Dear design office,

We sell measuring instruments from a catalogue to small building firms and trade schools. Many of our customers work alone, and need a robotic total station for marking out walls, anchors and drains. We expect to sell 3,000 a year, and the factory cost should stay near €1,500.

One person sets it on a tripod and walks off with an ordinary 360° prism. It must follow the prism from 2 to 40 m, at a walking pace of 1.5 m/s, round and round without unwinding, and from 25° below the horizontal to 45° above. A point at 40 m should be right within 3 mm. Whoever carries the prism should see on which side of the line they stand.

Our customers aren't surveyors. The instrument must level itself within 20 seconds on a tripod that leans up to 2.5°, and show when it stands over a floor mark.

It has to fit the common tripod: a flat head 140 to 160 mm across, with a hollow 5/8-11 screw that stands up to 18 mm proud. With its battery it should weigh under 5 kg, and fit a case space of 220 × 220 × 360 mm. People will carry it by its handle, which must take an upward pull of 90 N.

It works outdoors in rain and dust (IP65), from −10 to +40 °C. A charge must last five hours, and the battery must come out without tools.

We assemble and calibrate in house, and have a general machine shop with sheet-metal work and welding. Local suppliers do forging, extrusion, every usual kind of casting, plastic and rubber moulding, printing, gears, springs, circuit boards and finishing.

Kind regards,
Product manager, site instruments

---

## What 3 mm at 40 m asks

3 mm at 40 m is 15 seconds of arc, for everything together. I allow 5 seconds for the calibrated axes (1 mm) and half a degree of phase for the distance. At 150 MHz that is 1,000 mm / 720 = 1.4 mm. So play in a joint matters more than strength.

On the level, a walker at 1.5 m/s, 2 m away, moves at 0.75 rad/s, or 43°/s. At 45° up, a prism 2 m off is only 1.4 m away in plan, and asks 61°/s. I set the pan axis to 70°/s and the tilt axis to 60°/s.

The loads are small: 4.25 kg of instrument and 90 N at the handle.

## Three choices that set the layout

| Question | Chosen | Rejected, and why |
|---|---|---|
| Levelling | One fixed ball and two motor screws | Correcting by calculation alone: at 2.5° the plummet's spot lies 65 mm off on a 1.5 m tripod. A third screw adds a drive and only changes the height. |
| Tilting optics | Barrel inside a turning cover, behind a tall fixed window | An open yoke needs moving seals at both tilt shafts, and its own housings for motor and encoder. |
| Axis drives | Flat motors directly on the axes | A worm with 0.02 mm of play at 30 mm radius hunts over 138 seconds, nine times the whole budget. |

The window costs some light. I skew its glass by 11°, which throws the reflection 22° aside, away from the receiver.

## A stage that cannot shift its heading

Three hardened 6 mm balls stand 54 mm from the pan axis, 93.5 mm apart. One sits in a cone, one in a vee that points at the cone, and one on a flat. With plain sockets, 0.05 mm of play over 93.5 mm would turn the heading by 110 seconds.

The screws travel 4.9 mm each way, and 4.9/93.5 gives 3.0° in any direction. They are M6 × 0.75, driven through 2:1 gears by 50 rpm motors: 25 × 0.75 / 60 = 0.31 mm/s. From the middle of the travel, a lean of 2.5° asks for 4.1 mm at most, or 13 seconds.

The most loaded screw lifts about 70 N: 13 of weight, 52 from the springs and 5 from the rubber boot. The thread takes 70 × 2.76 × 0.22 = 42 N mm, and the ball twisting in its vee 70 × 1.41 × 2.12 × 0.2 = 42 more. The drive gives 60 × 2 × 0.9 = 108 N mm. The thread locks itself, so it needs no brake.

Three springs of about 30 N hold the balls down. A forward push at the handle lifts the rear one at roughly (38 × 27 + 30 × 51) / 290 = 9 N, since two of the springs stand just ahead of the tipping line. A keeper plate 0.7 mm above the balls' collars stops it within its seat. I accept this, because springs half as strong again would ask (18 + 78) × 1.2 = 115 N mm, more than the drive gives.

## Pan: two cheap bearings and one ground spacer

A matched pair of spindle bearings doesn't suit the cost. I use two standard 25 × 37 × 7 bearings, 24 mm apart. Loose, 0.005 mm of play would let the head nod by 43 seconds. An inner spacer, ground about 0.1 mm shorter than the outer one, preloads them to about 100 N when the nut is tight.

The pan motor must overcome about 0.03 N m of seal and 0.01 of bearings. Speeding up to 70°/s in a quarter of a second takes 2.4 kg × (0.06 m)² × 4.9 = 0.042 N m. That makes 0.08, against 0.2 × 0.6 A = 0.12 rated.

A code disc 0.01 mm off centre at 33 mm radius reads 63 seconds wrong, so each axis has two opposed read heads, which cancel it. The spindle is hollow: the plummet sits in its top, inside the slip ring, and shines down through foot and tripod screw. The foot's window lies 19 mm up, 1 mm clear of the tallest screw.

## Tilt: keep the carrying load off the yoke

The barrel turns on two stub shafts in a closed yoke, with the motor outside one upright and the encoder outside the other. Its steel rear cover helps to balance it, so the motor's 0.06 × 0.6 = 0.036 N m has only friction, the lead and inertia to move.

The handle pulls on the cover, and the cover on two posts and two front screws that reach the pedestal. The yoke carries none of it. The tilt sensor stands on the yoke, so it leans with the axis that it measures.

## Rain and cold

Only one seam turns; a greased lip seals it. O-rings close the frame against the shell and the pedestal against the cover, and a folded boot closes the levelling gap. The 160 mm glass shrinks 0.3 mm less than its plastic cover over 30 K. A 1 mm foam tape takes that as 0.15 mm of shear at each end.

## Pieces, materials and processes

The frame alone would need a 4.3 kg aluminium billet, most of it chips. At 3,000 a year, dies and moulds win.

| Pieces | Material | Process | What it asks |
|---|---|---|---|
| Foot, levelling base, frame, pedestal, yoke, barrel | Aluminium A380 | Die casting; seats machined | Draft, even walls, cored holes |
| Base shell, head cover, front panel, battery bay and door | PC-ABS | Injection moulding | Walls mostly 2 to 3 mm, slides for side openings |
| Handle, grip shell | PC | Injection moulding | Two hollow halves |
| Spindle, stub shafts, spacers | Stainless 303 | Turning, part ground | Bearing seats in one chucking |
| Ball seats | Stainless 420 | Turning, hardening | Ground shanks |
| Motor housing, hubs, lens tube | Aluminium 6061 | Turning | Concentric seats |
| Keeper plate, brackets, retainer | Stainless 304 | Laser cutting | Flat outlines |
| Boot, keypad, lip seal | EPDM, CR, NBR | Rubber moulding | Shapes that strip off a core |

Motors, encoders, slip ring, optics module, tilt sensor, plummet and battery are bought.

## Power and leads

The pack holds 7.2 V × 7 Ah = 50 Wh. A sprung ejector pushes it out 9 mm when the quarter-turn door opens. The slip ring carries supply and data to the head; the barrel's lead passes the left stub shaft's 6 mm bore. The battery and the pan motor both have three-way plugs, so I give them different types: swapped, they would bypass the fuse.

## Building and servicing it

1. Press the seats into the foot and bond the boot in.
2. Build the levelling stage, set it on the foot and fit the springs.
3. Build the pan unit in the frame and screw it on; add shell, keypad, battery bay and pan board.
4. Add pedestal, yoke and barrel, then control board and guide light. The guide light sits 43 mm beside the sight line, and is aimed so that its two colours meet on the line at working distance.
5. Lower the finished cover, fit the front panel, then battery and door, and calibrate.

Reaching the slip ring or pan disc means removing cover, yoke and pedestal, then calibrating again. That is workshop work.

## Check against the brief

| Target | Verdict |
|---|---|
| Follow at 1.5 m/s from 2 m | Met on paper: at the steepest, 45° up, the prism asks 61°/s against 70, where a pan drive set to 60 would just miss. On the level it asks 43. Tracking to be tested |
| 2 to 40 m, 3 mm at 40 m | To be tested; the ranging circuit is only calculated |
| Endless pan | Met: slip ring, no stop |
| 25° down, 45° up | Met: the full 18 mm beam clears the window. At the axis limits, −30° and +55°, the edge clips it |
| Guide for the carrier | To be tested. The light doesn't tilt with the barrel, so a film spreads the red and green beams 45° up and down; one for 20° would miss steeper sights, but this one leaves 40/90 = 44% of its brightness. The panel's edge above the guide window stands 17 mm over the middle of the upper, red lens and 18 mm ahead of it, so from 45° up it hides more than half of that lens. The view from 40 m has to be tried, and on the steepest sights both the brightness and the border between the colours; if either fails there, the panel's edge must be cut higher |
| Level from 2.5° in 20 s | Met when the screws start from the middle: 13 s of travel. Left at the far end by the last job they would need up to 29 s, so at switch-off the controller first drives them back to the middle, which takes up to 4.9 / 0.31 = 16 s, and then cuts the power. After a battery has run flat or been pulled out while working, the next levelling can still take the 29 s. That is a miss, not yet solved: 9.0 mm in 20 s needs screws that run at 0.45 mm/s, unless the buyer agrees to the wait. Settling to be tested |
| Floor mark, tripod | Met: plummet through a 5/8-11 thread; the foot's corners reach 70 mm from the axis, to the rim of a 140 mm head, and its window at 19 mm clears an 18 mm screw |
| Under 5 kg | Met: 4.25 kg |
| 220 × 220 × 360 mm | Met: 185 × 198 × 322 mm |
| 90 N at the handle | To be tested; the rear handle screws take about 115 N each, but the shells' bending isn't worked out |
| IP65, −10 to +40 °C | To be tested |
| Five hours | Met on paper at room temperature: 50 Wh / 8 W = 6.3 h. For the cold the pack has 3.5 Ah cells: it can lose a fifth of its charge and still yield 8 × 5 = 40 Wh, where 3 Ah cells of the same size, with 43 Wh, would fall short after a loss of 8%. Whether it yields that at −10 °C has to be measured before release; if not, would the buyer accept a spare pack on cold days? |
| Battery without tools | Met |
| €1,500 | Not costed; standard bearings, two levelling drives, castings and mouldings serve it |

The stage's stiffness also needs a test: I estimate 10 seconds of rock per newton metre.

design.py (build123d, millimetres) builds the pieces and their assembly, and ends with product, the parts list, where each made piece names the folder of its shop programs. Its other words: bodies: what moves as one, the first standing still; joins: how the copies of a body hold; joints: a tree, each at 0 in the pose drawn; after: joints that move first; holds_by: the pair that keeps a setting, or hand, or load; stops: copies that meet at the end of a range; loops: pins that close a linkage; couples: gears, screws, belts and cables; followers: pushed along until they touch; springs: their two ends; cables: drawn only; order: each copy with the way it comes from, and how far; show: about six seconds of the product at work; comes_out: pulls right out; along: threaded on before the wire is fixed; bends: pressed aside as the other moves; yearly: how many are made in a year; spec: the ratings, loads, sizes and flows of such a product; drives: what moves each axis; tools: tool points with their payload. Part 1 of 4:

FILE: design.py
"""Robotic layout total station: a self-levelling base, an endless pan axis and a tilting lens barrel behind a fixed window."""
import functools
import math

from build123d import *


# ---- Main sizes
RING_R, SEAM_Z, SEAM_GAP, AXIS_Z = 92.5, 87.7, 1.5, 176
LEVEL_RANGE, TILT_UP, TILT_DOWN = 3.5, 55, 30  # 3.5 degrees about each of two sides of the triangle give 3 in every direction
DRAFT, CAST_R, TIGHT = 1.5, 0.6, 0.02  # a dowel's hole is reamed this much under its size

# ---- Foot and base shell
FOOT_IN, FOOT_CORNER, FOOT_H, FOOT_PAD = 43.7, 70.2, 12, 1  # a triangle: centre to side, centre to cut corner
FOOT_NOTCH_X, FOOT_NOTCH = 32, (7, 1.3)  # two, in the front rim
BLOCK_IN, BLOCK_CORNER, BLOCK_Z, BLOCK_WALL = 47, 77.6, 13.5, 2
SHELL_WALL, SHELL_LOW_R, SHELL_LOW_Z, SHELL_FLOOR_R, SHELL_FLOOR_Z = 2.5, 89.7, 28.8, 66, 23.2
KEY_FLAT, KEY_Z, KEY_LEAN, KEY_BROW_Z = 77.2, 48, 3, 69.5  # the flat that carries the keypad
GRIP_ANGLE, GRIP_FLAT, GRIP_TOP = 21, 81.2, 66  # a fluted flat on each side
GRIP_FLUTES = (-22, -8, 6, 20)
PAD_W, PAD_TOP, PAD_LOW, PAD_SAG, PAD_T = 82, 67.8, 35, 3, 1.2
KEYS = ((-25.3, 47.8, 12.5), (-7.2, 47.8, 12.5), (23.8, 47.5, 15))  # levelling, plummet, power: x, z, diameter
KEY_SKIN, KEY_GAP = 0.8, 0.5  # each key is a hollow diaphragm, whose plunger stands clear of its switch
LAMPS_X, LAMP_Z, LAMP_D = (-25.3, -7.2, 8.6, 23.8), 60.3, 2.6
SLIDE_LINE = 40  # the front slides leave a line this many degrees to each side
SILL_W, SILL_Z, SILL_R, RIM_NOTCH = 116, 27.8, 290, (3.5, 0.5)  # the notch, at the front of the rim, drains the seam
BAY_FLAT, BAY_Z, BAY_W, BAY_H, BAY_BROW_Z = 78.6, 53.2, 75.4, 45.4, 78.9  # the battery bay at the rear
BAY_PLAY, BAY_COLLAR, BAY_SEAL_Y, BAY_FLANGE_Y, BAY_SEAL_T = 0.75, 4, 81.2, 82.6, 2  # the bay's flange stands on four bosses of the shell, and squeezes its gasket on the collar by 30 %
BAY_SCREWS = [(s * 45.2, BAY_Z + z) for s in (-1, 1) for z in (-20, 20)]

# ---- Head cover
COVER_WALL, SKIRT_Z, SKIRT_TOP, SKIRT_RISE, SHELF_Z = 3, SEAM_Z + SEAM_GAP, 109.4, 2, 107  # the skirt's shoulder rises to the rear
COVER_ROWS = ((100, 67.2, 84, 88.5), (190, 65.2, 80.6, 84.9), (279, 62.4, 73.4, 77.6))  # z, half width at the front corner and at the axis, rear radius
FRONT_Y, FRONT_LEAN = -58.3, 3.7  # the flat front, at the shelf
SHOULDER_Z, DECK_Z, STEP_Y, STEP_RUN = 279, 255, 4, 5
BROW_W, BROW_Y, BROW_Z = 110, -14, 287  # raised roof under the handle
GLASS_Y, GLASS_SKEW, GLASS_W, GLASS_L, GLASS_T = -64.4, 11, 28, 160, 2
TAPE_T, TAPE_W = 1, 3  # the main window's elastic bond
MARK_D, MARK_FROM, MARK_TO, MARK_LINE, MARK_DEPTH = 2.6, 3, 9, 0.6, 0.2  # the tilt axis' height mark: a dot between two dashes

# ---- Front panel, window surround and handle
FACE_R, FACE_Y, FACE_Z, FACE_LEAN = 140, -77.5, 130, 4.4
PANEL_W, PANEL_WALL, PANEL_Z, FLARE_R, FLARE_LIP, FLARE_TOP = 123, 3, 107.2, 90.2, 109.4, 114
TOP_Z, TOP_SLOPE = 307, 13  # the sloping top, over the pan axis
PANEL_TOP_W, PANEL_TOP_Y = 117, -43
STRIP_W, STRIP_T, STRIP_END = 54, 2, -54
MOUTH_W, MOUTH_LOW, MOUTH_TOP = 21.6, 124, 279
WINDOW_Z = (MOUTH_LOW + MOUTH_TOP) / 2
GUIDE_X, GUIDE_W, GUIDE_LOW, GUIDE_TOP, GUIDE_LENS_Z = -43.7, 18.4, 237.8, 284.6, (250, 268.7)
RECESS_X, RECESS_DEPTH, RECESS_LOW, RECESS_TOP = 35.2, 1.2, 130.4, 268
PANEL_SCREWS = ((-46.8, 137), (46.8, 137), (-46.8, 230), (45.8, 261))
HANDLE_WALL, HANDLE_SIDE, HANDLE_CORNER, HANDLE_REAR, GATE_Y = 2.5, (66.4, -6), (62.4, 49), 63, 60.2
OPENING_W, OPENING_REAR, GRIP_SCALLOPS = 88, 36, (-39, -24.5, -10, 10, 24.5, 39)
SPLIT_Y, SPLIT_DROP, UNDER_Z, UNDER_SLOPE = -1, 15, 277, 19  # the shell under the grip
HANDLE_SCREWS = [(s * x, y, z) for s in (-1, 1) for x, y, z in ((45, -35, BROW_Z), (56, -7, SHOULDER_Z))]
UNDER_SCREWS, UNDER_SEAT_Z, GRIP_SCREW_Y = ((-55, 12), (55, 12)), 295.6, 49
ANTENNA_AT, ANTENNA_SEAT_Z, ANTENNA_TIP, ANTENNA_D = (52, -17.7), 308.6, 322, 7.2

VENT_AT = 55, 41
SHELF_SCREWS, POSTS = ((-30, -67), (30, -67)), ((-26, 66), (26, 66))  # what holds the cover: the posts stand behind the handle, where a driver reaches
COAX_AT, WASHER_T = (46, -24), 0.5
LEG_ANGLES, SHELL_LEG_R, SHELL_BOSS_Z = (30, 150, 270), 60, 36

# ---- Levelling stage: it stands on three hardened balls, the fixed one in a cone, the right screw's in a vee that points at the cone, the left screw's on a flat
LEVEL_R, BALL_D, TIP_Z = 54, 6, 10.2
FOOT_DECK, FOOT_DECK_T, FOOT_RIM, DRAIN_W = 6, 3, 2.7, 8  # the foot is a tray, which gives the boot its height
SEAT_D, SEAT_HEAD, SEAT_LOW, SEAT_TOP, SEAT_FLAT, VEE_L = 8, 10.5, 1.8, 8.6, 4.6, 2.4
COLLAR_D, COLLAR_Z, COLLAR_T, CUP_D, CUP_TOP = 11.6, 9.3, 1.2, 8, 13.6
KEEPER_Z, KEEPER_T, KEEPER_EYE, KEEPER_INSET = 11.2, 2, 10.4, 8.5  # the keeper plate lies 0.7 over the balls' collars, so no ball can leave its seat
KEEPER_DOWEL_R, KEEPER_DOWEL_PLAY, KEEPER_DOWEL_BOSS = 40, 0.2, 8  # two dowels in the foot keep the plate's eyes clear of the cups
KEEPER_SLOT = 9.8, 8.8, 4.3  # length, width, corner: the levelling base swings round the shoulder screws, and furthest along x
TRIPOD_D, TRIPOD_PITCH, INSERT_D, INSERT_HEAD, PLUMMET_GLASS_D, PLUMMET_GLASS_Z = 15.875, 2.309, 21, 25, 18, 19  # tripod thread 5/8-11 UNC, ISO 12858-2, for studs to 18 proud
PLATE_IN, PLATE_CORNER, PLATE_Z, PLATE_TOP, LEG_R, LEG_Z, LEG_SOCKET, LEG_CORE_Z = 43, 73.6, 20, 23, 38, 42, 1.5, 32
RAIL_T, RAIL_TOP, RAIL_DIP, RAIL_SLOPE_Y, BOSS_Z = 4, 40, 29.3, (27, 42), 27
JACK_D, JACK_PITCH, JACK_TRAVEL, NUT_D, NUT_Z, NUT_TOP = 6, 0.75, 4.9, 9, 19, 27.5
MODULE, GEAR_TEETH, PINION_TEETH, BACKLASH, GEAR_Z, GEAR_W, GEAR_BORE = 0.5, 40, 20, 0.07, 33, 4, 4
PINION_Z, PINION_W, PINION_HUB, MESH_ANGLE = 28, 14, 4, 120
BUSH = 3, 6, 4  # bore, outside (r7, in a seat reamed H7), length: it carries the pinion's lower end, so the gearbox takes under 4 N from the side
BRACKET_Z, BRACKET_T, BRACKET_POSTS = 48, 1.5, ((33.5, -3.5), (28.5, -14))
LIMIT_SIZE, LIMIT_SLOT, LIMIT_NOSE, LIMIT_HOLES = (16, 13.4, 6), 6, 2.5, ((9.5, -4), (9.5, 4))  # a slotted light gate, from its beam
LIMIT_TRAVEL, FLAG_D = 5, 3  # each screw's tip leaves the lower gate or enters the upper this far from the middle, 0.4 before metal meets metal
POST_D, POST_Z, POST_SPIGOT, POST_PILOT = 7, 26, 4, 4.5  # reamed holes take both ends of the posts and the gearbox's boss, and so set the gears' centres
KEEPERS, KEEPER_L = ((25, -29.5), (-25, -29.5), (15, 29)), 35
SPRING_D, SPRING_WIRE, SPRING_COILS, SPRING_FREE = 11.5, 1.1, 10, 47  # 1.3 N/mm: 31 N each when level, 24 to 38 N over the travel
SPRING_POCKET_D, SPRING_Z = SPRING_D + 0.4, PLATE_TOP - 1.4  # a cast pocket round each slot seats the spring's lower end
KEEPER_WASHER_D, KEEPER_WASHER_BORE, KEEPER_WASHER_T = 12, 6.2, 3
SPRING_SPIGOT_D, SPRING_SPIGOT_L = 9, 2  # a step on the washer seats the spring's upper end
SPRING_L = KEEPER_Z + KEEPER_T + KEEPER_L - KEEPER_WASHER_T - SPRING_Z
BOOT_T, BOOT_FOLD, BOOT_SOLE, BOOT_BEAD = 1.6, 3.5, 4.3, 3  # 40 Shore A, two folds with a 1 mm wall: 14 high, 6.2 when shut and 20.4 when taut; about 5 N a screw at the end of travel

# ---- Base frame and pan axis
DECK_LOW, DECK_TOP, PAD_Z, FRAME_R, FRAME_RING_Z, FRAME_RIM_Z, UPSTAND_Z = 83.2, 86.2, 89, 89.3, 82.4, SEAM_Z + 0.2, 94  # the rim stands over the shell's, so that rain runs out of the seam
FRAME_CORD, RIM_CORD, LIP_BENT = (172, 2, 2.6, 176.3), (170, 2.5, 3.3, 175.3), 0.4  # O-rings: bore, cord, the groove's width and its floor, which stretches them by 2.5 and 3 %
SHELL_LEAD, COVER_LEAD = (90.5, 20), (90.8, 15)  # the cones that lead the O-rings into shell and cover: radius at the mouth, angle
PAN_BEARING, PAN_BEARINGS_Z = (25, 37, 7), (33, 57)  # 6805
PAN_MOTOR, PAN_STACK_Z = (60, 10, 4.5, 43, 0.6, 33, 1.8, 18, 20), 74  # outside, stack, end winding, stator bore, air gap, rotor bore, rim, slots, poles
RETAINER_Z, RETAINER_R, RETAINER_T = PAN_BEARINGS_Z[1] + PAN_BEARING[2], 23.2, 1.5
SPINDLE_LOW, SPINDLE_TOP, SPINDLE_BORE, SPINDLE_THREAD, SPINDLE_FLANGE, SPINDLE_SCREW_R = 26, 109.5, 10, 24, 44, 16
NECK_D, NECK_TOP, PLUMMET_D, PLUMMET_L, PLUMMET_SCREW_Z = 21, 118.5, 12, 30, 116  # the plummet's nose sits on a ledge in the spindle, and four screws in the neck aim it
NIP, NUT_SCREW_Z = 0.3, 29.3  # the outer rings stand proud, so the retainer clamps them
PRELOAD_GAP = 0.1  # the inner spacer is ground about this much shorter than the outer, to suit its pair of bearings: with the lock nut tight, they have 100 N of preload
PAN_DISC, PAN_DISC_Z = (36, 68), 97.5  # bore and outside; the hub's upper face
SHIELD_D, SHIELD_Z, SHIELD_T = (40, 68.5), 100.4, 0.5  # the leg screws pass outside it
READER_R, READER_EARS, TRACK_D, TRACK_T = 42, 10.5, (50, 80), 2.5
TRACK_LUGS, TRACK_LUG_H, BRUSH_AT, BRUSH_PEG = (42, 138, 222, 318), 2, (0, READER_R + 1), 3  # four bored lugs centre the tracks, and a peg in a reamed hole sets the brushes
LEAD_CLIP, LEAD_CLIPS, CLIP_BOSS_Z = (3, 10, 1.2, 9.5), ((58, 62), (60, 14), (60, 166)), 80.2  # bore, width, band, from lead to screw; radius and angle of each lead, which they keep 6 under the turning head
PAN_BOARD_SCREWS, DECK_HOLES = ((-22, -67), (22, -67), (-60, -36), (60, -36)), ((-36, 38), (26, -33.5))
GROMMET_HOLE, GROMMET_BORE = 11, 8.6  # the leads' plugs pass
KEY_BOARD_DEPTH, SWITCH_H, BOARD_T, KEY_BOARD_SCREWS = 7, 1.5, 1.6, ((-16.2, -6.5), (14, -6.5), (-16.2, 22), (14, 22))
BATTERY, BATTERY_KEY_X, BAY_WALL, BAY_END_Y, BAY_MOUTH_Y = (70, 40, 40), 22, 2, 44.4, 90
BAY_RIM, BAY_LEAD, CONTACTS_X = 0.7, 0.8, -22
EJECTOR_D, EJECTOR_STROKE, EJECTOR_FLOOR_Y, EJECTOR_BACK_Y, EJECTOR_HEAD_T = 4, 9, 39, 35.5, 1.5
EJECTOR_SPRING_D, EJECTOR_WIRE, EJECTOR_COILS, EJECTOR_FREE = 7, 0.5, 8, 29  # 4.8 N with the battery in, 2.6 N at the end of the stroke
DOOR_Y, DOOR_T, BULGE_Y, DOOR_HINGE, KNUCKLE, DOOR_SWING = 92, 2.4, 105.5, (43.1, 93.2), 24, 208.5  # open, the door lies on the shell
LATCH_X, LATCH_D, LATCH_SOCKET, LATCH_GRIP, LATCH_PIN, LATCH_DETENT, LATCH_RAMP = -43.5, 4, (7, 5), 6, (1.4, 5), 0.25, 1.4

# ---- Pedestal, yoke and tilt axis
PEDESTAL_R, PEDESTAL_Z, PEDESTAL_RING_Z, RING_LOW, RING_TOP, BOSS_LOW, BOSS_TOP = 88.9, 92, 97.6, 100.5, 103.3, 97.5, 104
DOME_R, DOME_LOW, DOME_TOP, YOKE_Z, YOKE_SCREWS = 53.5, 108, 112.5, 115, [(s * 41.5, y) for s in (-1, 1) for y in (-16, 16)]
YOKE_DOWELS, DOWEL_D = [(x, 0) for x, y in YOKE_SCREWS[::2]], 3
SENSOR_AT, SENSOR_Z, SENSOR_EARS, SENSOR_ANGLES = (-44, 45), 121, 11.8, (90, 210, 330)  # on a shelf of the yoke, so that it leans with the tilt axis and takes no strain from the cover
TRACK_WIRE_AT, TRACK_WIRE_HOLE = (17, 32), 11  # the slip ring's lead rises through one of four windows, which its plug passes
PEDESTAL_CLAMPS = (0, -35), (0, 35)
YOKE_IN, YOKE_OUT, YOKE_SEAT, YOKE_BORE, BRIDGE_Z, YOKE_TOP, FOOT_T = 27, 33.8, 33.3, 28, 224, 228, 4
CONTROL_Z, CONTROL_SCREWS = 233, ((-22, 2), (22, 2), (-20, 42), (20, 42))
TAB_X, TAB_Y, TAB_Z, TAB_W, TAB_TOP = -13, -19, 246, 30, 264
AIM_Z, AIM_ARM, AIM_GAP, RIDGE_R = 253, 10, 0.6, 1.6  # the guide light rocks on a ridge in the tab's vee, 2 degrees each way; a screw on each side aims and locks it
TILT_BEARING, TILT_BEARING_X, TILT_FLANGE_D, TILT_SCREW_R = (12, 24, 6), 30.5, 60, 26.3  # 6901
TILT_MOTOR, TILT_STACK_X = (40, 8, 3.6, 25.5, 0.4, 17, 1.5, 12, 14), 41.5
HUB_COLLAR_X, HUB_END_X, STUB_END_X, STUB_BORE, STUB_SCREW_R = 51.5, 59.5, 65.5, 6, 10
TILT_DISC, TILT_READER_R, TILT_READER_EARS, STUB_FLAT = (17, 64), 39, 12, 0.4
TILT_READERS_Z = AXIS_Z + TILT_READER_R, AXIS_Z - TILT_READER_R  # two opposed heads cancel the disc's eccentricity
BARREL_X, BARREL_FRONT, BARREL_REAR, BARREL_H, BARREL_WALL, BARREL_SCREW_Z, BARREL_POST_H = 19, -34, 20, 32, 2.5, 26.5, 10
TUBE_D, LENS_D, BARREL_COVER_T = 24, 20, 2
STOP_R, STOP_PIN_ANGLE, STOP_PAD_ANGLE = 19.5, (TILT_UP - TILT_DOWN) / 2, 58.3  # the pads stand 2.5 degrees past the range


# ---- Features that the pieces share
ADD, CUT, KEEP = Mode.ADD, Mode.SUBTRACT, Mode.INTERSECT
X, Y, Z = Vector(1, 0, 0), Vector(0, 1, 0), Vector(0, 0, 1)


def tan(degrees):
    return math.tan(math.radians(degrees))


def polar(r, degrees):
    return r * math.cos(math.radians(degrees)), r * math.sin(math.radians(degrees))


def ring(r, angles):
    return [polar(r, a) for a in angles]


def outline(points, plane=Plane.XY):
    """A flat face through (u, v) or (u, v, corner radius)."""
    at, marks = [Vector(p[0], p[1]) for p in points], []
    for k, p in enumerate(points):
        if len(p) < 3 or not p[2]:
            marks.append([at[k]])
            continue
        a, b = (at[k - 1] - at[k]).normalized(), (at[(k + 1) % len(at)] - at[k]).normalized()
        half = math.acos(a.dot(b)) / 2
        marks.append([at[k] + a * (p[2] / math.tan(half)), at[k] + (a + b).normalized() * (p[2] / math.sin(half) - p[2]), at[k] + b * (p[2] / math.tan(half))])
    edges = []
    for here, there in zip(marks, marks[1:] + marks[:1]):
        edges += [Edge.make_three_point_arc(*here)] if len(here) == 3 else []
        edges.append(Edge.make_line(here[-1], there[0]))
    return plane * Face(Wire(edges))


def box(w, h, r=0, u=0, v=0):
    return [(u - w / 2, v - h / 2, r), (u + w / 2, v - h / 2, r), (u + w / 2, v + h / 2, r), (u - w / 2, v + h / 2, r)]


def both_sides(half):
    """An outline from its right half."""
    return [*half, *[(-p[0], *p[1:]) for p in half[::-1] if abs(p[0]) > 1e-9]]


def inset(points, by):
    """An anticlockwise outline, moved inward."""
    out = []
    for k, p in enumerate(points):
        a, b, c = (Vector(q[0], q[1]) for q in (points[k - 1], p, points[(k + 1) % len(points)]))
        m, n = Z.cross((b - a).normalized()), Z.cross((c - b).normalized())
        q, r = b + (m + n) * (by / (1 + m.dot(n))), p[2] if len(p) > 2 else 0
        out.append((q.X, q.Y, r and max(r - by * math.copysign(1, m.cross(n).Z), 0.3)))
    return out


def level(z):
    return Plane.XY.offset(z)


def upright(y):
    """The plane across y, with x and z as its axes."""
    return Plane.XZ.offset(-y)


def blend(*faces):
    return Solid.make_loft([f.outer_wire() for f in faces], ruled=True)


def prism(points, plane, length, draft=0):
    """An outline drawn out from its plane, narrowing by the draft."""
    if not draft:
        return Solid.extrude(outline(points, plane), plane.z_dir * length)
    return blend(outline(points, plane), outline(inset(points, abs(length) * tan(draft)), plane.offset(length)))


def across(points, half=150):
    """A side view (y, z), drawn out along x."""
    return prism(points, Plane.YZ.offset(-half), 2 * half)


def rod(at, along, d, length, draft=0):
    plane = Plane(Vector(at), z_dir=Vector(along))
    return Solid.make_cone(d / 2, d / 2 - length * tan(draft), length, plane) if draft else Solid.make_cylinder(d / 2, length, plane)


def spun(profile, at=(0, 0, 0), along=Z):
    """A half section (r, z), revolved."""
    body = Solid.revolve(outline(profile, Plane.XZ), 360, Axis.Z)
    return body if tuple(at) == (0, 0, 0) and along is Z else Plane(Vector(at), z_dir=Vector(along)) * body


def drilled(at, along, d, depth, point=0.3):
    """A drilled hole with its point."""
    return spun([(0, -0.01), (d / 2, -0.01), (d / 2, depth), (0, depth + point * d)], at, Vector(along))


def triangle(side, corner, r=3):
    """A triangle with one corner to the rear and all corners cut."""
    half = (2 * side - corner) * tan(30)
    return [(*tuple(Vector(corner, s * half).rotate(Axis.Z, a))[:2], r) for a in (-30, 90, 210) for s in (-1, 1)]


# ---- The skin: outer bodies, and the same bodies t further in
def front_y(z):
    return FRONT_Y + (z - SHELF_Z) * tan(FRONT_LEAN)


def face_y(x, z):
    return FACE_Y + (z - FACE_Z) * tan(FACE_LEAN) + FACE_R - math.sqrt(FACE_R**2 - x**2)


def top_z(y):
    return TOP_Z + y * tan(TOP_SLOPE)


FRONT = Plane((0, FRONT_Y, SHELF_Z), X, (0, -1, tan(FRONT_LEAN)))
KEY_PLANE = Plane((0, -KEY_FLAT, KEY_Z), X, (0, -1, -tan(KEY_LEAN)))
GLASS_PLANE = Plane(Plane((0, GLASS_Y, WINDOW_Z), X, (0, -1, tan(FACE_LEAN))).location * Location((0, 0, 0), (0, -GLASS_SKEW, 0)))
TOP_PLANE = Plane((0, 0, TOP_Z), X, (0, -tan(TOP_SLOPE), 1))


def edges_of(part, test):
    """The edges between two faces whose normals pass the test, taken either way round."""
    found, faces = [], part.faces()
    for edge in part.edges():
        beside = [f for f in faces if any(edge.is_same(e) for e in f.edges())]
        if len(beside) == 2:
            p = edge @ 0.5
            a, b = (f.normal_at(p) for f in beside)
            if a.dot(b) < 0.985 and (test(p, a, b) or test(p, b, a)):
                found.append(edge)
    return found


def inside_corners(part, where=lambda p: True):
    return edges_of(part, lambda p, a, b: a.dot(b) < 0.9 and where(p) and part.is_inside(p + (a - b).normalized() * 0.05))


@functools.cache
def base_body(t=0):
    top = SEAM_Z + 5 * bool(t)
    with BuildPart() as body:
        add(spun([(0, SHELL_FLOOR_Z + t), (SHELL_FLOOR_R, SHELL_FLOOR_Z + t, 40), (SHELL_LOW_R - t, SHELL_LOW_Z + 0.8 * t, 6 - t), (RING_R - t, top), (0, top)]).rotate(Axis.Z, 90))
        lean = tan(KEY_LEAN)
        add(across([(-KEY_FLAT + t + (KEY_Z - 10) * lean, 10), (-KEY_FLAT + t - (KEY_BROW_Z + t - KEY_Z) * lean, KEY_BROW_Z + t, 2 + t), (-100, KEY_BROW_Z + 3.5 + t), (-100, 10)]), mode=CUT)
        add(across([(BAY_FLAT - t - (BAY_Z - 10) * tan(1), 10), (BAY_FLAT - t + (BAY_BROW_Z + t - BAY_Z) * tan(1), BAY_BROW_Z + t, 1 + t), (100, BAY_BROW_Z + 1 + t), (100, 10)]), mode=CUT)
        scoop = across([(GRIP_FLAT - t - 2.4, 10), (GRIP_FLAT - t + 0.5, GRIP_TOP + t / 2, 4 + t), (GRIP_FLAT - t + 16.5, GRIP_TOP + 13 + t / 2), (110, 10)], 60)
        add([scoop.rotate(Axis.Z, s * (90 - GRIP_ANGLE)) for s in (-1, 1)], mode=CUT)
        if not t:
            fillet(edges_of(body.part, lambda p, a, b: p.Y < -60 and p.Z < SEAM_Z - 5), 2.5)
            fillet(edges_of(body.part, lambda p, a, b: abs(p.X) > 55 and -10 < p.Y < 62 and p.Z < SEAM_Z - 5), 2)
    return body.part


def cover_section(z, corner, side, rear, t):
    y = front_y(z)
    marks = [(corner - 5.2, y - 6), (corner + 0.6, y + 4.5), ((corner + side) / 2 + 2.7, (y + 4) / 2), (side, 0), polar(rear - 1.1, 16.5), *(polar(rear, a) for a in (32, 50, 70, 90))]
    curve = Edge.make_spline([Vector(*p) for p in both_sides(marks)])
    marks = [curve @ (k / 24) + Z.cross(curve % (k / 24)) * t for k in range(25)]
    return level(z) * Wire([Edge.make_spline(marks, parameters=list(range(25))), Edge.make_line(marks[-1], marks[0])])


@functools.cache
def cover_body(t=0):
    with BuildPart() as body:
        add(Solid.make_loft([cover_section(z + 4 * (z == SHOULDER_Z), *sizes, t) for z, *sizes in COVER_ROWS]))
        add(across([(-99, SHOULDER_Z - t), (STEP_Y - t, SHOULDER_Z - t, 6.5 - t), (STEP_Y + STEP_RUN - t, DECK_Z - t, 5 + t), (99, DECK_Z - t), (99, 300), (-99, 300)]), mode=CUT)
        if not t:
            fillet(edges_of(body.part, lambda p, a, b: p.Z > DECK_Z - 5 and abs(a.Z) < 0.3 and a.Y > -0.9 and b.Z > 0.1), 4.5)
        facets = lambda z, w: outline(both_sides([(w / 2 + 0.6 - t / 5, front_y(z) + t), (w / 2 + 30, front_y(z) + t + 12), (w / 2 + 30, -99)]), level(z))
        add(blend(facets(90, PANEL_W), facets(300, PANEL_TOP_W)), mode=CUT)
        with BuildPart() as skirt:
            r = RING_R - t + 0.4 * bool(t)
            add(spun([(0, SKIRT_Z - t), (r - 0.5, SKIRT_Z - t), (r, SKIRT_Z - t + 0.5), (r - 0.9, 120), (0, 120)]).rotate(Axis.Z, 90))
            add(spun([(0, 40), (0, 6.4), (73, 6.4), (99, -2.4), (99, 40)]).rotate(Axis.Z, 70).moved(Location((0, 0, SKIRT_TOP - t), (SKIRT_RISE, 0, 0))), mode=CUT)
            if not t:
                fillet(edges_of(skirt.part, lambda p, a, b: a.Z > 0.8 and abs(b.Z) < 0.1), 3.5)
        if not t:
            fillet(inside_corners(body.part, lambda p: p.Z < 120 and p.Y > -50), 3)
    return body.part


def face_body(t):
    axis = Vector(0, tan(FACE_LEAN), 1).normalized()
    return Solid.make_cylinder(FACE_R - t, 260, Plane(Vector(0, FACE_Y + FACE_R, FACE_Z) - axis * 30, Y - axis * axis.Y, axis))


def chord(z, y_mid, y_end, half=66):
    return level(z) * Face(Wire([Edge.make_three_point_arc((-half, y_end), (0, y_mid), (half, y_end)), *Wire.make_polygon([(half, y_end), (half, -30), (-half, -30), (-half, y_end)], close=False).edges()]))


@functools.cache
def panel_body(t=0):
    half, low, taper = PANEL_W / 2 - t, PANEL_Z - 3 * bool(t), (PANEL_W - PANEL_TOP_W + 1.4) / 380
    with BuildPart() as body:
        add(blend(*[outline(both_sides([(half + w, low), (half + w - taper * (top_z(y) - t - low), top_z(y) - t)]), upright(y)) for y, w in ((-100, -2.6), (-25, 1.6))]))
        bounds = body.part
        add(face_body(t), mode=KEEP)
        fillet(edges_of(body.part, lambda p, a, b: p.Z > low + 1 and p.Y < -30), max(4.4 - t, 0.6))
        if t < 4:
            r = FLARE_R - t
            lip = [chord(z, -r - w, -math.sqrt((r + w) ** 2 - 66**2)) for z, w in ((100, 0.3), (FLARE_LIP - 0.8 * t, 0))]
            z = FLARE_TOP + 0.3 - 0.8 * t
            add(blend(*lip, chord(z, face_y(0, z) + t + 0.5, face_y(66, z) + t + 1)) & bounds)
    return body.part


def strip_slab(width):
    return prism(box(width + 1, 230, v=200), upright(-100), -70, 0.7)


def behind_panel(gap=0):
    """All that lies behind the panel's rear edge."""
    over = SHOULDER_Z + gap - 1 * (not gap)
    return across([(front_y(90) - 2.8 * gap, 90), (99, 90), (99, 330), (PANEL_TOP_Y + 1.2 - gap, 330), (PANEL_TOP_Y - gap, over + 0.1), (front_y(over) - gap, over)])


def handle_plan(t, grow, back=0):
    """The handle from above, anticlockwise; further down it is wider by grow, and longer by back."""
    half = [(PANEL_TOP_W / 2 - 2, -56), (*HANDLE_SIDE, 150), (HANDLE_CORNER[0], HANDLE_CORNER[1] + back, 9), (0, HANDLE_REAR + 3 + back, 150)]
    return inset(both_sides(half), t - grow)


def handle_opening(t, grow):
    half = [(OPENING_W / 2 - 14, PANEL_TOP_Y + 6, 5), (OPENING_W / 2, -22, 8), (OPENING_W / 2, OPENING_REAR - 10, 7), (0, OPENING_REAR + 2, 100)]
    return inset(both_sides(half), grow - t)


def sloped(points, drop):
    """An outline seen from above, laid on a plane under the sloping top."""
    return outline([(p[0], p[1] / math.cos(math.radians(TOP_SLOPE)), *p[2:]) for p in points], Plane((0, 0, TOP_Z - drop), X, TOP_PLANE.z_dir))


@functools.cache
def handle_body(t=0):
    with BuildPart() as body:
        add(blend(*[sloped(handle_plan(t, (drop - SPLIT_DROP) * tan(2), (drop - SPLIT_DROP) * tan(TOP_SLOPE)), drop) for drop in (50 + t, t)]))
        add(blend(sloped(handle_opening(t, 3), 55), sloped(handle_opening(t, -0.6), -2)), mode=CUT)
        fillet(edges_of(body.part, lambda p, a, b: a.Z > 0.9 and p.Y > -52), 3 - t)
    return body.part


# ---- Moulded covers
def pad_face(by, depth):
    """The keypad's outline, with its sagging lower edge."""
    half = [(0, PAD_LOW - PAD_SAG - 1.4 - KEY_Z, 250), (PAD_W / 2, PAD_LOW - KEY_Z, 4), (PAD_W / 2, PAD_TOP - KEY_Z, 4)]
    return outline(inset(both_sides(half), by), KEY_PLANE.offset(-depth))


def key_y(z):
    return -KEY_FLAT - (z - KEY_Z) * tan(KEY_LEAN)


def block_body(t):
    return prism(triangle(BLOCK_IN - t, BLOCK_CORNER - t, 4 - t), level(BLOCK_Z - t), 14 + 5 * t, -DRAFT)


def slide_lines(low, high):
    """A hairline on each side, between two points (radius, z) of the wall."""
    strip = [(low[0] - 0.25, low[1]), (low[0] + 1, low[1]), (high[0] + 1, high[1]), (high[0] - 0.25, high[1])]
    return [prism(strip, upright(0.2), 0.4).rotate(Axis.Z, s * SLIDE_LINE - 90) for s in (-1, 1)]


def slide_sill():
    """The front slide's lower edge leaves a hairline under the keypad."""
    with BuildPart() as line:
        add(spun(box(0.4, 32, u=SILL_R, v=16), (0, -60, SILL_Z + SILL_R), -Y))
        add(prism(box(SILL_W, 20, v=SILL_Z), upright(-59), 35), mode=Mode.INTERSECT)
        add(base_body().moved(Location((0, 0.25, 0.05))), mode=CUT)
    return line.part


def round_bay(gap, z=BAY_Z):
    return box(BAY_W + 2 * gap, BAY_H + 2 * gap, 3 + gap, v=z)


def lead_in(size, z, way):
    radius, angle = size
    return rod((0, 0, z), way, 2 * radius, 5, angle).rotate(Axis.Z, 90)


def make_base_shell():
    with BuildPart() as shell:
        add([base_body(), block_body(0), prism(round_bay(BAY_COLLAR), upright(BAY_SEAL_Y), 14, -1)])
        add([rod((x, BAY_FLANGE_Y, z), -Y, 8, 11, -1) for x, z in BAY_SCREWS])
        add([base_body(SHELL_WALL), block_body(BLOCK_WALL), lead_in(SHELL_LEAD, SEAM_Z, -Z)], mode=CUT)
        for s in (-1, 1):
            side = Plane(Vector(*polar(GRIP_FLAT - 2.4, 90 - s * (90 - GRIP_ANGLE)), 10), (0, 0, 1), Vector(*polar(1, 90 - s * (90 - GRIP_ANGLE)), -2.9 / (GRIP_TOP - 10)))
            add([prism(box(50, 8, 1, 23, v), side.offset(0.5), -1.4, 25) for v in [s * v for v in GRIP_FLUTES]], mode=CUT)
        add([blend(pad_face(-0.2, -0.5), pad_face(0, PAD_T)), *slide_lines((SHELL_LOW_R, SHELL_LOW_Z), (RING_R + 0.05, SEAM_Z + 1))], mode=CUT)
        add([rod((x, -82, z), Y, d + 1.4, 10, 1) for x, z, d in KEYS], mode=CUT)
        add([rod((x, -82, LAMP_Z), Y, 3.4, 10, 1) for x in LAMPS_X], mode=CUT)
        add(prism(round_bay(BAY_PLAY + 0.1), upright(BAY_SEAL_Y), 12, 0.7), mode=CUT)
        add([rod((x, BAY_FLANGE_Y, z), -Y, 4, 4.7) for x, z in BAY_SCREWS], mode=CUT)  # blind, for the inserts
        add([prism(box(RIM_NOTCH[0], 8, v=-RING_R), level(SEAM_Z - RIM_NOTCH[1]), 2, -10), slide_sill()], mode=CUT)
        for at in ring(SHELL_LEG_R, LEG_ANGLES):
            add(rod((*at, SHELL_BOSS_Z), -Z, 10.6, SHELL_BOSS_Z - SHELL_FLOOR_Z - 1.5, -DRAFT))
            add([rod((*at, SHELL_BOSS_Z - SHELL_WALL), -Z, 7, 12, -DRAFT), rod((*at, SHELL_BOSS_Z), -Z, 3.4, 3)], mode=CUT)
    return shell.part


def key_hollow(x, z, d):
    """The room behind a key's dome."""
    rim = -0.1 - KEY_SKIN
    return spun([(0, -2), (d / 2 + 0.6, -2), (d / 2 + 0.4, rim), (d / 2 - 0.5, rim), (d / 2 - 1.4, -0.15), (0, 0)], KEY_PLANE.from_local_coords((x, z - KEY_Z)), KEY_PLANE.z_dir)


def make_keypad():
    """Rubber; each key is a thin dome over a hole in the shell, with a plunger behind it, and switches at about 3 N."""
    with BuildPart() as pad:
        add(blend(pad_face(0.15, 0.1), pad_face(0.15, PAD_T)))
        for x, z, d in KEYS:
            add(spun([(0, 0), (d / 2, 0), (d / 2 - 0.8, 1, 1.5), (0, 1.2)], KEY_PLANE.from_local_coords((x, z - KEY_Z, -0.3)), KEY_PLANE.z_dir))
            add(key_hollow(x, z, d), mode=CUT)
            add(rod(KEY_PLANE.from_local_coords((x, z - KEY_Z, 0.2)), -KEY_PLANE.z_dir, 4, 0.2 + KEY_BOARD_DEPTH - SWITCH_H - KEY_GAP, 2))
        add([rod((x, -82, LAMP_Z), Y, LAMP_D, 10) for x in LAMPS_X], mode=CUT)
    return pad.part


def brow_body(t):
    """The raised roof; a negative t gives room round it."""
    with BuildPart() as brow:
        add(blend(*[outline([(-w, front_y(z) + 0.4 + t, 1), (w, front_y(z) + 0.4 + t, 1), (w, BROW_Y - t + d, 4 - t), (-w, BROW_Y - t + d, 4 - t)], level(z))
                    for z, w, d in ((271, BROW_W / 2 - t + 0.8, 0.8), (BROW_Z - t, BROW_W / 2 - t, 0))]))
    return brow.part


def guide_plane(out):
    return Plane(FRONT.from_local_coords((GUIDE_X, (GUIDE_LOW + GUIDE_TOP) / 2 - SHELF_Z - 1, out)), X, FRONT.z_dir)


def screw_seat_y(x, z):
    """The floor of a panel screw's counterbore."""
    return face_y(x, z) + RECESS_DEPTH + 2.2


def cover_room(t=COVER_WALL):
    with BuildPart() as room:
        add([cover_body(t), brow_body(t)])
        add(prism(box(PANEL_W + 8, 44, v=FRONT_Y + t - 22.4), level(SHELF_Z - t), 12, -3), mode=CUT)
    return room.part


def height_marks():
    """On each side, a dot at the tilt axis and a dash before and behind it."""
    def skin(s, y):
        at, out = cover_body().find_intersection_points(Axis((s * 100, y, AXIS_Z), X * -s))[0]
        return Plane(at - out * MARK_DEPTH, Z.cross(out), out)
    half = MARK_LINE / 2
    dots = [skin(s, 0) * rod((0, 0, 0), Z, MARK_D - half, 0.6, -37) for s in (-1, 1)]
    return dots + [prism(box(MARK_TO - MARK_FROM, half), skin(s, way * (MARK_FROM + MARK_TO) / 2), 0.6, -37) for s in (-1, 1) for way in (-1, 1)]


def make_head_cover():
    with BuildPart() as cover:
        add([cover_body(), brow_body(0)])
        add(blend(*[outline([(-w, z), (w, z), (w + 1, 116), (-w - 1, 116)], upright(y)) for y, w, z in ((FRONT_Y - 0.2, PANEL_W / 2 + 0.5, SHELF_Z), (-100, PANEL_W / 2 + 2, SHELF_Z - 0.45))]), mode=CUT)
        with BuildPart():  # the skewed seat of the main window
            add(prism(box(GLASS_W + 2, GLASS_L + 2, 3, v=WINDOW_Z), upright(-44), 32, 1.5))
            add(prism(box(60, 200), GLASS_PLANE.offset(-GLASS_T - TAPE_T), 30), mode=CUT)
            add(prism(box(60, 400), FRONT.offset(-1.5), -20), mode=CUT)
        add(prism(box(GUIDE_W + 3.6, GUIDE_TOP - GUIDE_LOW - 1.6, 2), guide_plane(-2.6), 3.3, 3))
        for x, z in PANEL_SCREWS:
            add(rod((x, screw_seat_y(x, z) + 2, z), Y, 8, front_y(z) + 1.5 - screw_seat_y(x, z) - 2, -DRAFT))
        add([cover_room(), lead_in(COVER_LEAD, SKIRT_Z, Z), *slide_lines((RING_R, SKIRT_Z - 1), (RING_R - 0.6, SKIRT_TOP))], mode=CUT)
        add([prism(box(GLASS_W - 2 * TAPE_W, GLASS_L - 2 * TAPE_W, 2, v=WINDOW_Z), upright(-75), -36, 1), *height_marks()], mode=CUT)
        add(prism(box(GUIDE_W - 2.4, GUIDE_TOP - GUIDE_LOW - 7.4, 1.5), guide_plane(1.5), -9, 4), mode=CUT)
        add([rod((x, screw_seat_y(x, z) + 2, z), Y, 4, 5.2) for x, z in PANEL_SCREWS], mode=CUT)  # blind, for the inserts
        add([rod((x, y, SHELF_Z - 5), Z, 3.4, 7) for x, y in SHELF_SCREWS], mode=CUT)
        add([rod((x, y, DECK_Z - 5), Z, 4.5, 7) for x, y in POSTS], mode=CUT)
        add([rod((x, y, z - 5), Z, 3.2, 7) for x, y, z in HANDLE_SCREWS], mode=CUT)
        add([rod((*VENT_AT, DECK_Z - 5), Z, 6, 7), rod((*COAX_AT, BROW_Z - 5), Z, 4, 7)], mode=CUT)
    return cover.part


def recess(s, top, rise):
    """A shallow field round the screws, open to the panel's side."""
    def edge(out):
        corners = [(RECESS_X - out, RECESS_LOW - out, 2), (70, RECESS_LOW - 3.2 - out, 0), (70, top + rise + out, 0), (RECESS_X - out, top + out, 2)]
        plane = Plane((s * 48, face_y(48, 200) - out, 200), (1, s * 0.36, 0), (s * 0.36, -1, tan(FACE_LEAN)))
        return outline([(s * (x - 48) * 1.063, z - 200, r) for x, z, r in corners], plane)
    return blend(edge(2.4), edge(-2.4)) - face_body(RECESS_DEPTH)


def guide_mouth(t):
    z = (GUIDE_LOW + GUIDE_TOP) / 2
    return blend(outline(box(GUIDE_W + 2.6 + 2 * t, GUIDE_TOP - GUIDE_LOW + 11 + 2 * t, 2 + t, GUIDE_X + 0.6, z + 3.9), upright(-69)),
                 outline(box(GUIDE_W - 3 + 2 * t, GUIDE_TOP - GUIDE_LOW - 7.6 + 2 * t, 1 + t), guide_plane(2.1 if t else 1.9)))


def panel_slots():
    """For the surround's funnel and for its flared foot."""
    return [prism(box(MOUTH_W + 12, MOUTH_TOP + 6 - 100, 3, v=(MOUTH_TOP + 106) / 2), upright(-95), -45, 1), prism(box(STRIP_W - 0.6, 18, v=108.5), upright(-95), -45, 0.6)]


def make_front_panel():
    with BuildPart() as room:
        add(panel_body(PANEL_WALL))
        add(prism(box(STRIP_W + 6, 190, v=212), upright(-100), -70, 1) - panel_body(STRIP_T + 2.5), mode=CUT)
        add(guide_mouth(1.8), mode=CUT)
        add([rod((x, screw_seat_y(x, z) + 2, z), -Y, 11, 12, -2) for x, z in PANEL_SCREWS], mode=CUT)
    with BuildPart() as panel:
        add(panel_body())
        add(blend(*[outline(box(w, l), TOP_PLANE.offset(h).shift_origin(TOP_PLANE.offset(h).from_local_coords((0, v)))) for w, l, h, v in ((5, 14, -0.5, -47.2), (2, 11, 3, -45.9))]))  # the sight
        add([recess(1, RECESS_TOP, 3.6), recess(-1, GUIDE_TOP - 1, 0)], mode=CUT)
        add((strip_slab(STRIP_W + 0.2) & prism(box(80, 60, v=STRIP_END - 29.9), level(90), 230)) - panel_body(STRIP_T + 0.2), mode=CUT)
        add([room.part, behind_panel(0.2), guide_mouth(0), *panel_slots()], mode=CUT)
        for x, z in PANEL_SCREWS:
            add([rod((x, screw_seat_y(x, z), z), -Y, 7.2, 12, -2), rod((x, -80, z), Y, 3.4, 30)], mode=CUT)
    return panel.part


def mouth(t):
    """The window's funnel, from in front of the surround to the glass."""
    h = MOUTH_TOP - MOUTH_LOW
    ahead = Plane((0, face_y(0, WINDOW_Z) - 1, WINDOW_Z), X, (0, -1, tan(FACE_LEAN)))
    flared = Plane(GLASS_PLANE.offset(0.3 if t else 0.1).origin, GLASS_PLANE.x_dir, GLASS_PLANE.z_dir)
    return blend(outline(box(MOUTH_W + 0.4 + 2 * t, h + 1.4 + 2 * t, 2 + t), ahead),
                 outline([(u, v, 0.6 + t) for u, v in ((-9.6 - t, 5 - h / 2 - t), (9.6 + t, 3 - h / 2 - t), (9.6 + t, h / 2 - 3.6 + t), (-9.6 - t, h / 2 - 6.4 + t))], flared))


def make_window_surround():
    with BuildPart() as room:
        add(panel_body(STRIP_T))
        add(mouth(2), mode=CUT)
    with BuildPart() as strip:
        add(panel_body())
        add(strip_slab(STRIP_W - 0.1) & prism(box(80, 60, v=STRIP_END - 30), level(90), 230), mode=KEEP)
        add([room.part, mouth(0)], mode=CUT)
    return strip.part


def under_z(y):
    return UNDER_Z + y * tan(UNDER_SLOPE)


def split_z(y):
    return top_z(y) - SPLIT_DROP


def under_handle():
    return across([(-99, 200), (99, 200), (99, split_z(99)), (SPLIT_Y - 0.3, split_z(SPLIT_Y - 0.3)), (SPLIT_Y - 0.7, SHOULDER_Z), (-99, SHOULDER_Z)])

def before_grip():
    return across([(-99, 200), (SPLIT_Y - 2.8, 200), (SPLIT_Y + 0.7, 320), (-99, 320)])


def make_handle():
    with BuildPart() as room:
        add(handle_body(HANDLE_WALL))
        add([rod((x, y, z), Z, 6.4, 40, -0.7) for x, y, z in HANDLE_SCREWS], mode=CUT)
        add([rod((x, y, UNDER_SEAT_Z - 3), Z, 9.6, 30, -1) for x, y in UNDER_SCREWS], mode=CUT)
        add(rod((0, GRIP_SCREW_Y, split_z(GRIP_SCREW_Y) - 1), Z, 6, 30, -1), mode=CUT)
        add(prism(ring(4.1 / math.cos(math.pi / 6), range(0, 360, 60)), Plane((*ANTENNA_AT, ANTENNA_SEAT_Z - 2)), -12, -0.7))  # holds the antenna's nut against turning
    with BuildPart() as handle:
        add([handle_body(), rod((*ANTENNA_AT, ANTENNA_SEAT_Z), -Z, 12.6, 9, -3)])
        add([prism(box(12, 17, 2, x, OPENING_REAR + 0.5 - x * x / 170), level(top_z(OPENING_REAR) - 8), 14, -3) - handle_body(0.7) for x in GRIP_SCALLOPS], mode=CUT)
        add(prism(box(2.2, 50, v=50), TOP_PLANE.offset(-1.1), 3, -25), mode=CUT)  # the sight's notch
        add(room.part, mode=CUT)
        add(behind_panel(), mode=KEEP)
        add([under_handle(), brow_body(0), prism(box(60, 6, v=GATE_Y + 3), level(290), 30, -0.6)], mode=CUT)  # the last leaves a land for the gate
        add([rod((x, y, z), Z, 2.4, top_z(y) - z - 3.4, 0.5) for x, y, z in HANDLE_SCREWS], mode=CUT)
        for x, y in UNDER_SCREWS:
            add([rod((x, y, UNDER_SEAT_Z + 2), Z, 6.2, 30, -1), rod((x, y, UNDER_SEAT_Z - 3), Z, 3.2, 7)], mode=CUT)
        add([rod((0, GRIP_SCREW_Y, split_z(GRIP_SCREW_Y) - 1), Z, 2.4, 12.5, 0.5), rod((*ANTENNA_AT, ANTENNA_SEAT_Z - 4), Z, 5.2, 5)], mode=CUT)
    return handle.part


def under_body(t):
    with BuildPart() as body:
        add(blend(sloped(handle_plan(t, -0.7), SPLIT_DROP + 40), sloped(handle_plan(t, 0), SPLIT_DROP - t)))
        add(blend(sloped(handle_opening(t, -0.2), SPLIT_DROP + 42), sloped(handle_opening(t, 0.5), SPLIT_DROP - 4)), mode=CUT)
        low = SHOULDER_Z + 0.2 + t
        add(across([(-99, 200), (99, 200), (99, under_z(99) + t), ((low - t - UNDER_Z) / tan(UNDER_SLOPE), low, 6), (-99, low)]), mode=CUT)
    return body.part


def make_grip_shell():
    seat = split_z(GRIP_SCREW_Y) - 1
    with BuildPart() as room:
        add(under_body(HANDLE_WALL - 0.3))
        add([rod((x, y, UNDER_SEAT_Z), -Z, 6, 20, -1) for x, y in UNDER_SCREWS], mode=CUT)
        add(rod((0, GRIP_SCREW_Y, seat + 3), -Z, 9.6, 23, -1), mode=CUT)
    with BuildPart() as shell:
        add(under_body(0))
        add([room.part, before_grip()], mode=CUT)
        add([rod((x, y, UNDER_SEAT_Z), -Z, 2.4, 12, 0.5) for x, y in UNDER_SCREWS], mode=CUT)
        add([rod((0, GRIP_SCREW_Y, seat - 2), -Z, 6.2, 20, -1), rod((0, GRIP_SCREW_Y, seat - 3), Z, 3.2, 7)], mode=CUT)
    return shell.part


def make_main_window():
    with BuildPart() as glass:
        with BuildSketch():
            RectangleRounded(GLASS_W, GLASS_L, 2)
        extrude(amount=-GLASS_T)
    return glass.part


WINDOW_TAPE = box(GLASS_W, GLASS_L, 2), box(GLASS_W - 2 * TAPE_W, GLASS_L - 2 * TAPE_W, 1)


def make_window_tape():
    """Closed-cell adhesive foam: it seals the glass, and shears by a fifth as the cover shrinks in the cold."""
    with BuildPart() as tape:
        extrude(outline(WINDOW_TAPE[0]) - outline(WINDOW_TAPE[1]), TAPE_T, dir=Z)
    return tape.part


def make_guide_window():
    with BuildPart() as glass:
        with BuildSketch():
            RectangleRounded(GUIDE_W + 2, GUIDE_TOP - GUIDE_LOW - 3, 1.5)
        extrude(amount=1.1)
    return glass.part


def make_antenna():
    tall = ANTENNA_TIP - ANTENNA_SEAT_Z
    with BuildPart() as antenna:
        add(spun([(0, -7), (2.5, -7), (2.5, 0), (ANTENNA_D / 2 + 0.3, 0), (ANTENNA_D / 2 - 0.3, tall, 3.4), (0, tall)]))
    return antenna.part


# ---- Levelling stage
JACK_ANGLES = -30, 210
JACKS = ring(LEVEL_R, JACK_ANGLES)
MOTOR_AT = tuple(Vector(*JACKS[0]) + Vector(*polar(MODULE * (GEAR_TEETH + PINION_TEETH) / 2, MESH_ANGLE)))[:2]
PIVOT = polar(LEVEL_R, 90)
SUPPORTS = [*JACKS, PIVOT]
KEEPER_DOWELS = ring(KEEPER_DOWEL_R, JACK_ANGLES)
VEE_WAY = (Vector(*PIVOT) - Vector(*JACKS[0])).normalized()
VEE_ANGLE = math.degrees(math.atan2(VEE_WAY.Y, VEE_WAY.X))
MOTOR_TURN = 70  # the gearbox's long side lies along the pan motor's housing


def pair(*points):
    return [(s * x, y) for s in (1, -1) for x, y in points]


def tube(bore, outside, low, high, edge=0):
    a, b = bore / 2, outside / 2
    if edge:
        return spun([(a + edge, low), (b - edge, low), (b, low + edge), (b, high - edge), (b - edge, high), (a + edge, high), (a, high - edge), (a, low + edge)])
    return spun([(a, low), (b, low), (b, high), (a, high)])


def rib(a, b, z, height, thick, draft=1):
    """A rib from a to b, thick at z."""
    a, b = Vector(*a), Vector(*b)
    return prism(box((b - a).length, thick), Plane((a + b) / 2 + Z * z, b - a, Z), height, draft)


def foot_reliefs():
    """They leave a pad at each corner."""
    return [across([(-36, -1), (36, -1), (33.5, FOOT_PAD), (-33.5, FOOT_PAD)], 8).moved(Location((*polar(FOOT_IN, a), 0), a)) for a in LEG_ANGLES]


FOOT_CORES = [(INSERT_D - 0.5, [(0, 0)], KEEPER_Z), (SEAT_D - 0.8, SUPPORTS, FOOT_DECK), (3.9, KEEPERS, KEEPER_Z)]  # cored holes: diameter, places, top


def foot_casting():
    under, boss_low = FOOT_DECK - FOOT_DECK_T, FOOT_PAD + 0.5
    with BuildPart() as hollow:
        add(prism(triangle(FOOT_IN - 3.2, FOOT_CORNER - 3.2, 2), level(-2), under + 2, 3))
        add([rod((*at, under + 1), -Z, d, under + 1 - boss_low, 5) for d, spots in ((INSERT_D + 8, [(0, 0)]), (SEAT_D + 6, SUPPORTS), (10, KEEPERS), (KEEPER_DOWEL_BOSS, KEEPER_DOWELS)) for at in spots], mode=CUT)
        add([rib(polar(12, a), polar(r, a), under + 1, boss_low - under - 1, 3.2, 5) for a, r in ((30, 44), (90, 49), (150, 44), (210, 49), (270, 44), (330, 49))], mode=CUT)
    with BuildPart() as tray:
        add(prism(triangle(FOOT_IN - FOOT_RIM, FOOT_CORNER - FOOT_RIM, 2.5), level(FOOT_DECK), FOOT_H, -3))
        add([rod((*at, FOOT_DECK - 1), Z, d, KEEPER_Z - FOOT_DECK + 1, 3) for d, spots in ((INSERT_D + 8, [(0, 0)]), (10, KEEPERS), (KEEPER_DOWEL_BOSS, KEEPER_DOWELS)) for at in spots], mode=CUT)
        add([rib(polar(12, a), polar(LEVEL_R - 8, a), FOOT_DECK - 1, KEEPER_Z - FOOT_DECK + 0.2, 3.6, 3) for a in (*JACK_ANGLES, 90)], mode=CUT)
    with BuildPart() as foot:
        add(prism(triangle(FOOT_IN, FOOT_CORNER, 4), level(-0.5), FOOT_H + 0.5, DRAFT))
        fillet(foot.edges().group_by(Axis.Z)[-1], 0.8)
        add([*foot_reliefs(), hollow.part, tray.part], mode=CUT)
        add([rod((*at, -1), Z, d, top + 2, 2) for d, spots, top in FOOT_CORES for at in spots], mode=CUT)
        fillet(inside_corners(foot.part, lambda p: not FOOT_PAD + 0.1 < p.Z < under - 0.1), CAST_R)
        add(rib(polar(LEVEL_R - 11, JACK_ANGLES[0]), polar(LEVEL_R - SEAT_FLAT - 0.05, JACK_ANGLES[0]), FOOT_DECK - 1, 2.8, 6, 3))  # clocks the vee
        add(prism(box(DRAIN_W, 8, v=FOOT_CORNER), level(FOOT_DECK), FOOT_H, -3), mode=CUT)  # drains the tray
        add([prism(box(FOOT_NOTCH[0], 8, u=s * FOOT_NOTCH_X, v=-FOOT_IN), level(FOOT_H - FOOT_NOTCH[1]), 2, -5) for s in (-1, 1)], mode=CUT)
    return foot.part


def make_foot():
    with BuildPart() as foot:
        add(foot_casting())
        split(bisect_by=Plane.XY)  # three pads, milled flat
        add([rod((*at, 0), Z, d, FOOT_H) for d, spots in ((INSERT_D, [(0, 0)]), (SEAT_D, SUPPORTS), (5, KEEPERS), (DOWEL_D - TIGHT, KEEPER_DOWELS)) for at in spots], mode=CUT)
    return foot.part


def turned(outside, inside=()):
    """A lathe piece from its outer and inner contours, (diameter, z) each, z rising."""
    inside = inside or [(0, outside[0][1]), (0, outside[-1][1])]
    with BuildPart() as piece:
        with BuildSketch(Plane.XZ):
            Polygon(*[(d / 2, z) for d, z in (*outside, *inside[::-1])], align=None)
        revolve(axis=Axis.Z)
    return piece.part


def plain(d, low, high, edge=0.3):
    """A contour of one diameter; edge is negative in a bore."""
    return [(d - 2 * edge, low), (d, low + abs(edge)), (d, high - abs(edge)), (d - 2 * edge, high)]


INSERT = [(INSERT_D - 1, 1.5), (INSERT_D + 0.04, 2.5), (INSERT_D + 0.04, KEEPER_Z), (INSERT_HEAD, KEEPER_Z), (INSERT_HEAD, PLUMMET_GLASS_Z + 1)]
INSERT_BORE = [(TRIPOD_D, 1.5), (TRIPOD_D, PLUMMET_GLASS_Z), (PLUMMET_GLASS_D + 0.1, PLUMMET_GLASS_Z), (PLUMMET_GLASS_D + 0.1, PLUMMET_GLASS_Z + 1)]
VEE_Z, FLAT_Z = TIP_Z - BALL_D / math.sqrt(2), TIP_Z - BALL_D / 2  # the apex of the right-angled vee and cone; the flat
JACK_NUT = [(12, NUT_Z), (12, PLATE_Z), (NUT_D + 0.03, PLATE_Z), (NUT_D + 0.03, NUT_TOP - 0.5), (NUT_D - 0.8, NUT_TOP)], [(JACK_D, NUT_Z), (JACK_D, NUT_TOP)]
CUP = [(COLLAR_D, COLLAR_Z), (COLLAR_D, COLLAR_Z + COLLAR_T), (CUP_D, COLLAR_Z + COLLAR_T)]
CUP_DRILL, CUP_REAMED_Z, CUP_APEX = BALL_D - 0.2, TIP_Z + 1.3, TIP_Z + BALL_D / 2 / math.sin(math.radians(70))  # the ball is pressed in until it meets the drill's cone
CUP_BORE = [(BALL_D - TIGHT, COLLAR_Z), (BALL_D - TIGHT, CUP_REAMED_Z), (CUP_DRILL, CUP_REAMED_Z), (CUP_DRILL, CUP_APEX - CUP_DRILL / 2 * tan(20)), (0, CUP_APEX)]
LIMITS_Z = BRACKET_Z + BRACKET_T, BRACKET_Z + BRACKET_T + 2 * LIMIT_TRAVEL  # the gates' undersides
FLAG_TOP = (sum(LIMITS_Z) + LIMIT_SIZE[2]) / 2
FLAG = [(FLAG_D, GEAR_Z + GEAR_W + 1), (FLAG_D, FLAG_TOP - 0.2), (FLAG_D - 0.4, FLAG_TOP)]
JACK = [*CUP, (CUP_D, CUP_TOP), (JACK_D, CUP_TOP), (JACK_D, GEAR_Z), (GEAR_BORE + 0.03, GEAR_Z), (GEAR_BORE + 0.03, GEAR_Z + GEAR_W), *FLAG]
JACK_RELIEF = JACK_D - 1, CUP_TOP, CUP_TOP + 1.5
STUD_D = 6
STUD = [*CUP, (CUP_D, PLATE_Z), (STUD_D + 0.03, PLATE_Z), (STUD_D + 0.03, NUT_TOP - 1.5), (STUD_D - 0.8, NUT_TOP - 1)]
POST = [(POST_SPIGOT - 0.6, PLATE_Z + 0.5), (POST_SPIGOT + 0.03, PLATE_Z + 1), (POST_SPIGOT + 0.03, POST_Z), (POST_D, POST_Z), (POST_D, BRACKET_Z), (POST_PILOT - 0.03, BRACKET_Z), (POST_PILOT - 0.03, BRACKET_Z + 1),
        (POST_PILOT - 0.5, BRACKET_Z + 1.3)]
POST_TAP = 8
KEEPER_PLATE = triangle(FOOT_IN - KEEPER_INSET, FOOT_CORNER - KEEPER_INSET, 3)
KEEPER_HOLES = [(0, 0, INSERT_HEAD + 0.6), *[(*at, KEEPER_EYE) for at in SUPPORTS], *[(*at, 5.2) for at in KEEPERS], *[(*at, DOWEL_D + KEEPER_DOWEL_PLAY) for at in KEEPER_DOWELS]]
KEEPER_WASHER = [(SPRING_SPIGOT_D - 1, -SPRING_SPIGOT_L), (SPRING_SPIGOT_D, 0.5 - SPRING_SPIGOT_L), (SPRING_SPIGOT_D, 0), (KEEPER_WASHER_D, 0), (KEEPER_WASHER_D, KEEPER_WASHER_T)]


def make_tripod_insert():
    """The plummet's window closes its upper end."""
    return turned(INSERT, INSERT_BORE)


def seat_contour(top):
    return [(SEAT_D - 0.8, SEAT_LOW), (SEAT_D + 0.02, SEAT_LOW + 0.4), (SEAT_D + 0.02, FOOT_DECK), (SEAT_HEAD, FOOT_DECK), (SEAT_HEAD, top)]


SEAT_FLAT_WAY = Vector(*polar(1, JACK_ANGLES[0] + 180 - VEE_ANGLE))


def make_tip_seat():
    """The vee, along x; a flat on its head lies against a lug of the foot."""
    with BuildPart() as seat:
        add(turned(seat_contour(SEAT_TOP)))
        add(prism(box(VEE_L + 0.2, 0.2, 0.08), level(VEE_Z + 0.1), 4, -45), mode=CUT)
        add(prism(box(4, 12, u=SEAT_FLAT + 2), Plane((0, 0, FOOT_DECK), SEAT_FLAT_WAY, Z), 4), mode=CUT)
    return seat.part


def make_tip_pad():
    return turned(seat_contour(FLAT_Z))


def make_pivot_seat():
    with BuildPart() as seat:
        add(turned(seat_contour(SEAT_TOP)))
        add(spun([(0, VEE_Z), (4, VEE_Z + 4), (0, VEE_Z + 4)]), mode=CUT)
    return seat.part


def make_levelling_nut():
    return turned(*JACK_NUT)


def cupped(outside):
    with BuildPart() as piece:
        add(turned(outside))
        add(spun([(0, COLLAR_Z), *[(d / 2, z) for d, z in CUP_BORE]]), mode=CUT)
    return piece.part


def make_levelling_screw():
    """A cup for the ball, with a collar under the keeper plate; M6 x 0.75; a spigot that the gear is pressed on; a tip that shades the limit gates."""
    with BuildPart() as screw:
        add(cupped(JACK))
        add(tube(JACK_RELIEF[0], JACK_D + 1, *JACK_RELIEF[1:]), mode=CUT)
    return screw.part


def make_pivot_stud():
    return cupped(STUD)
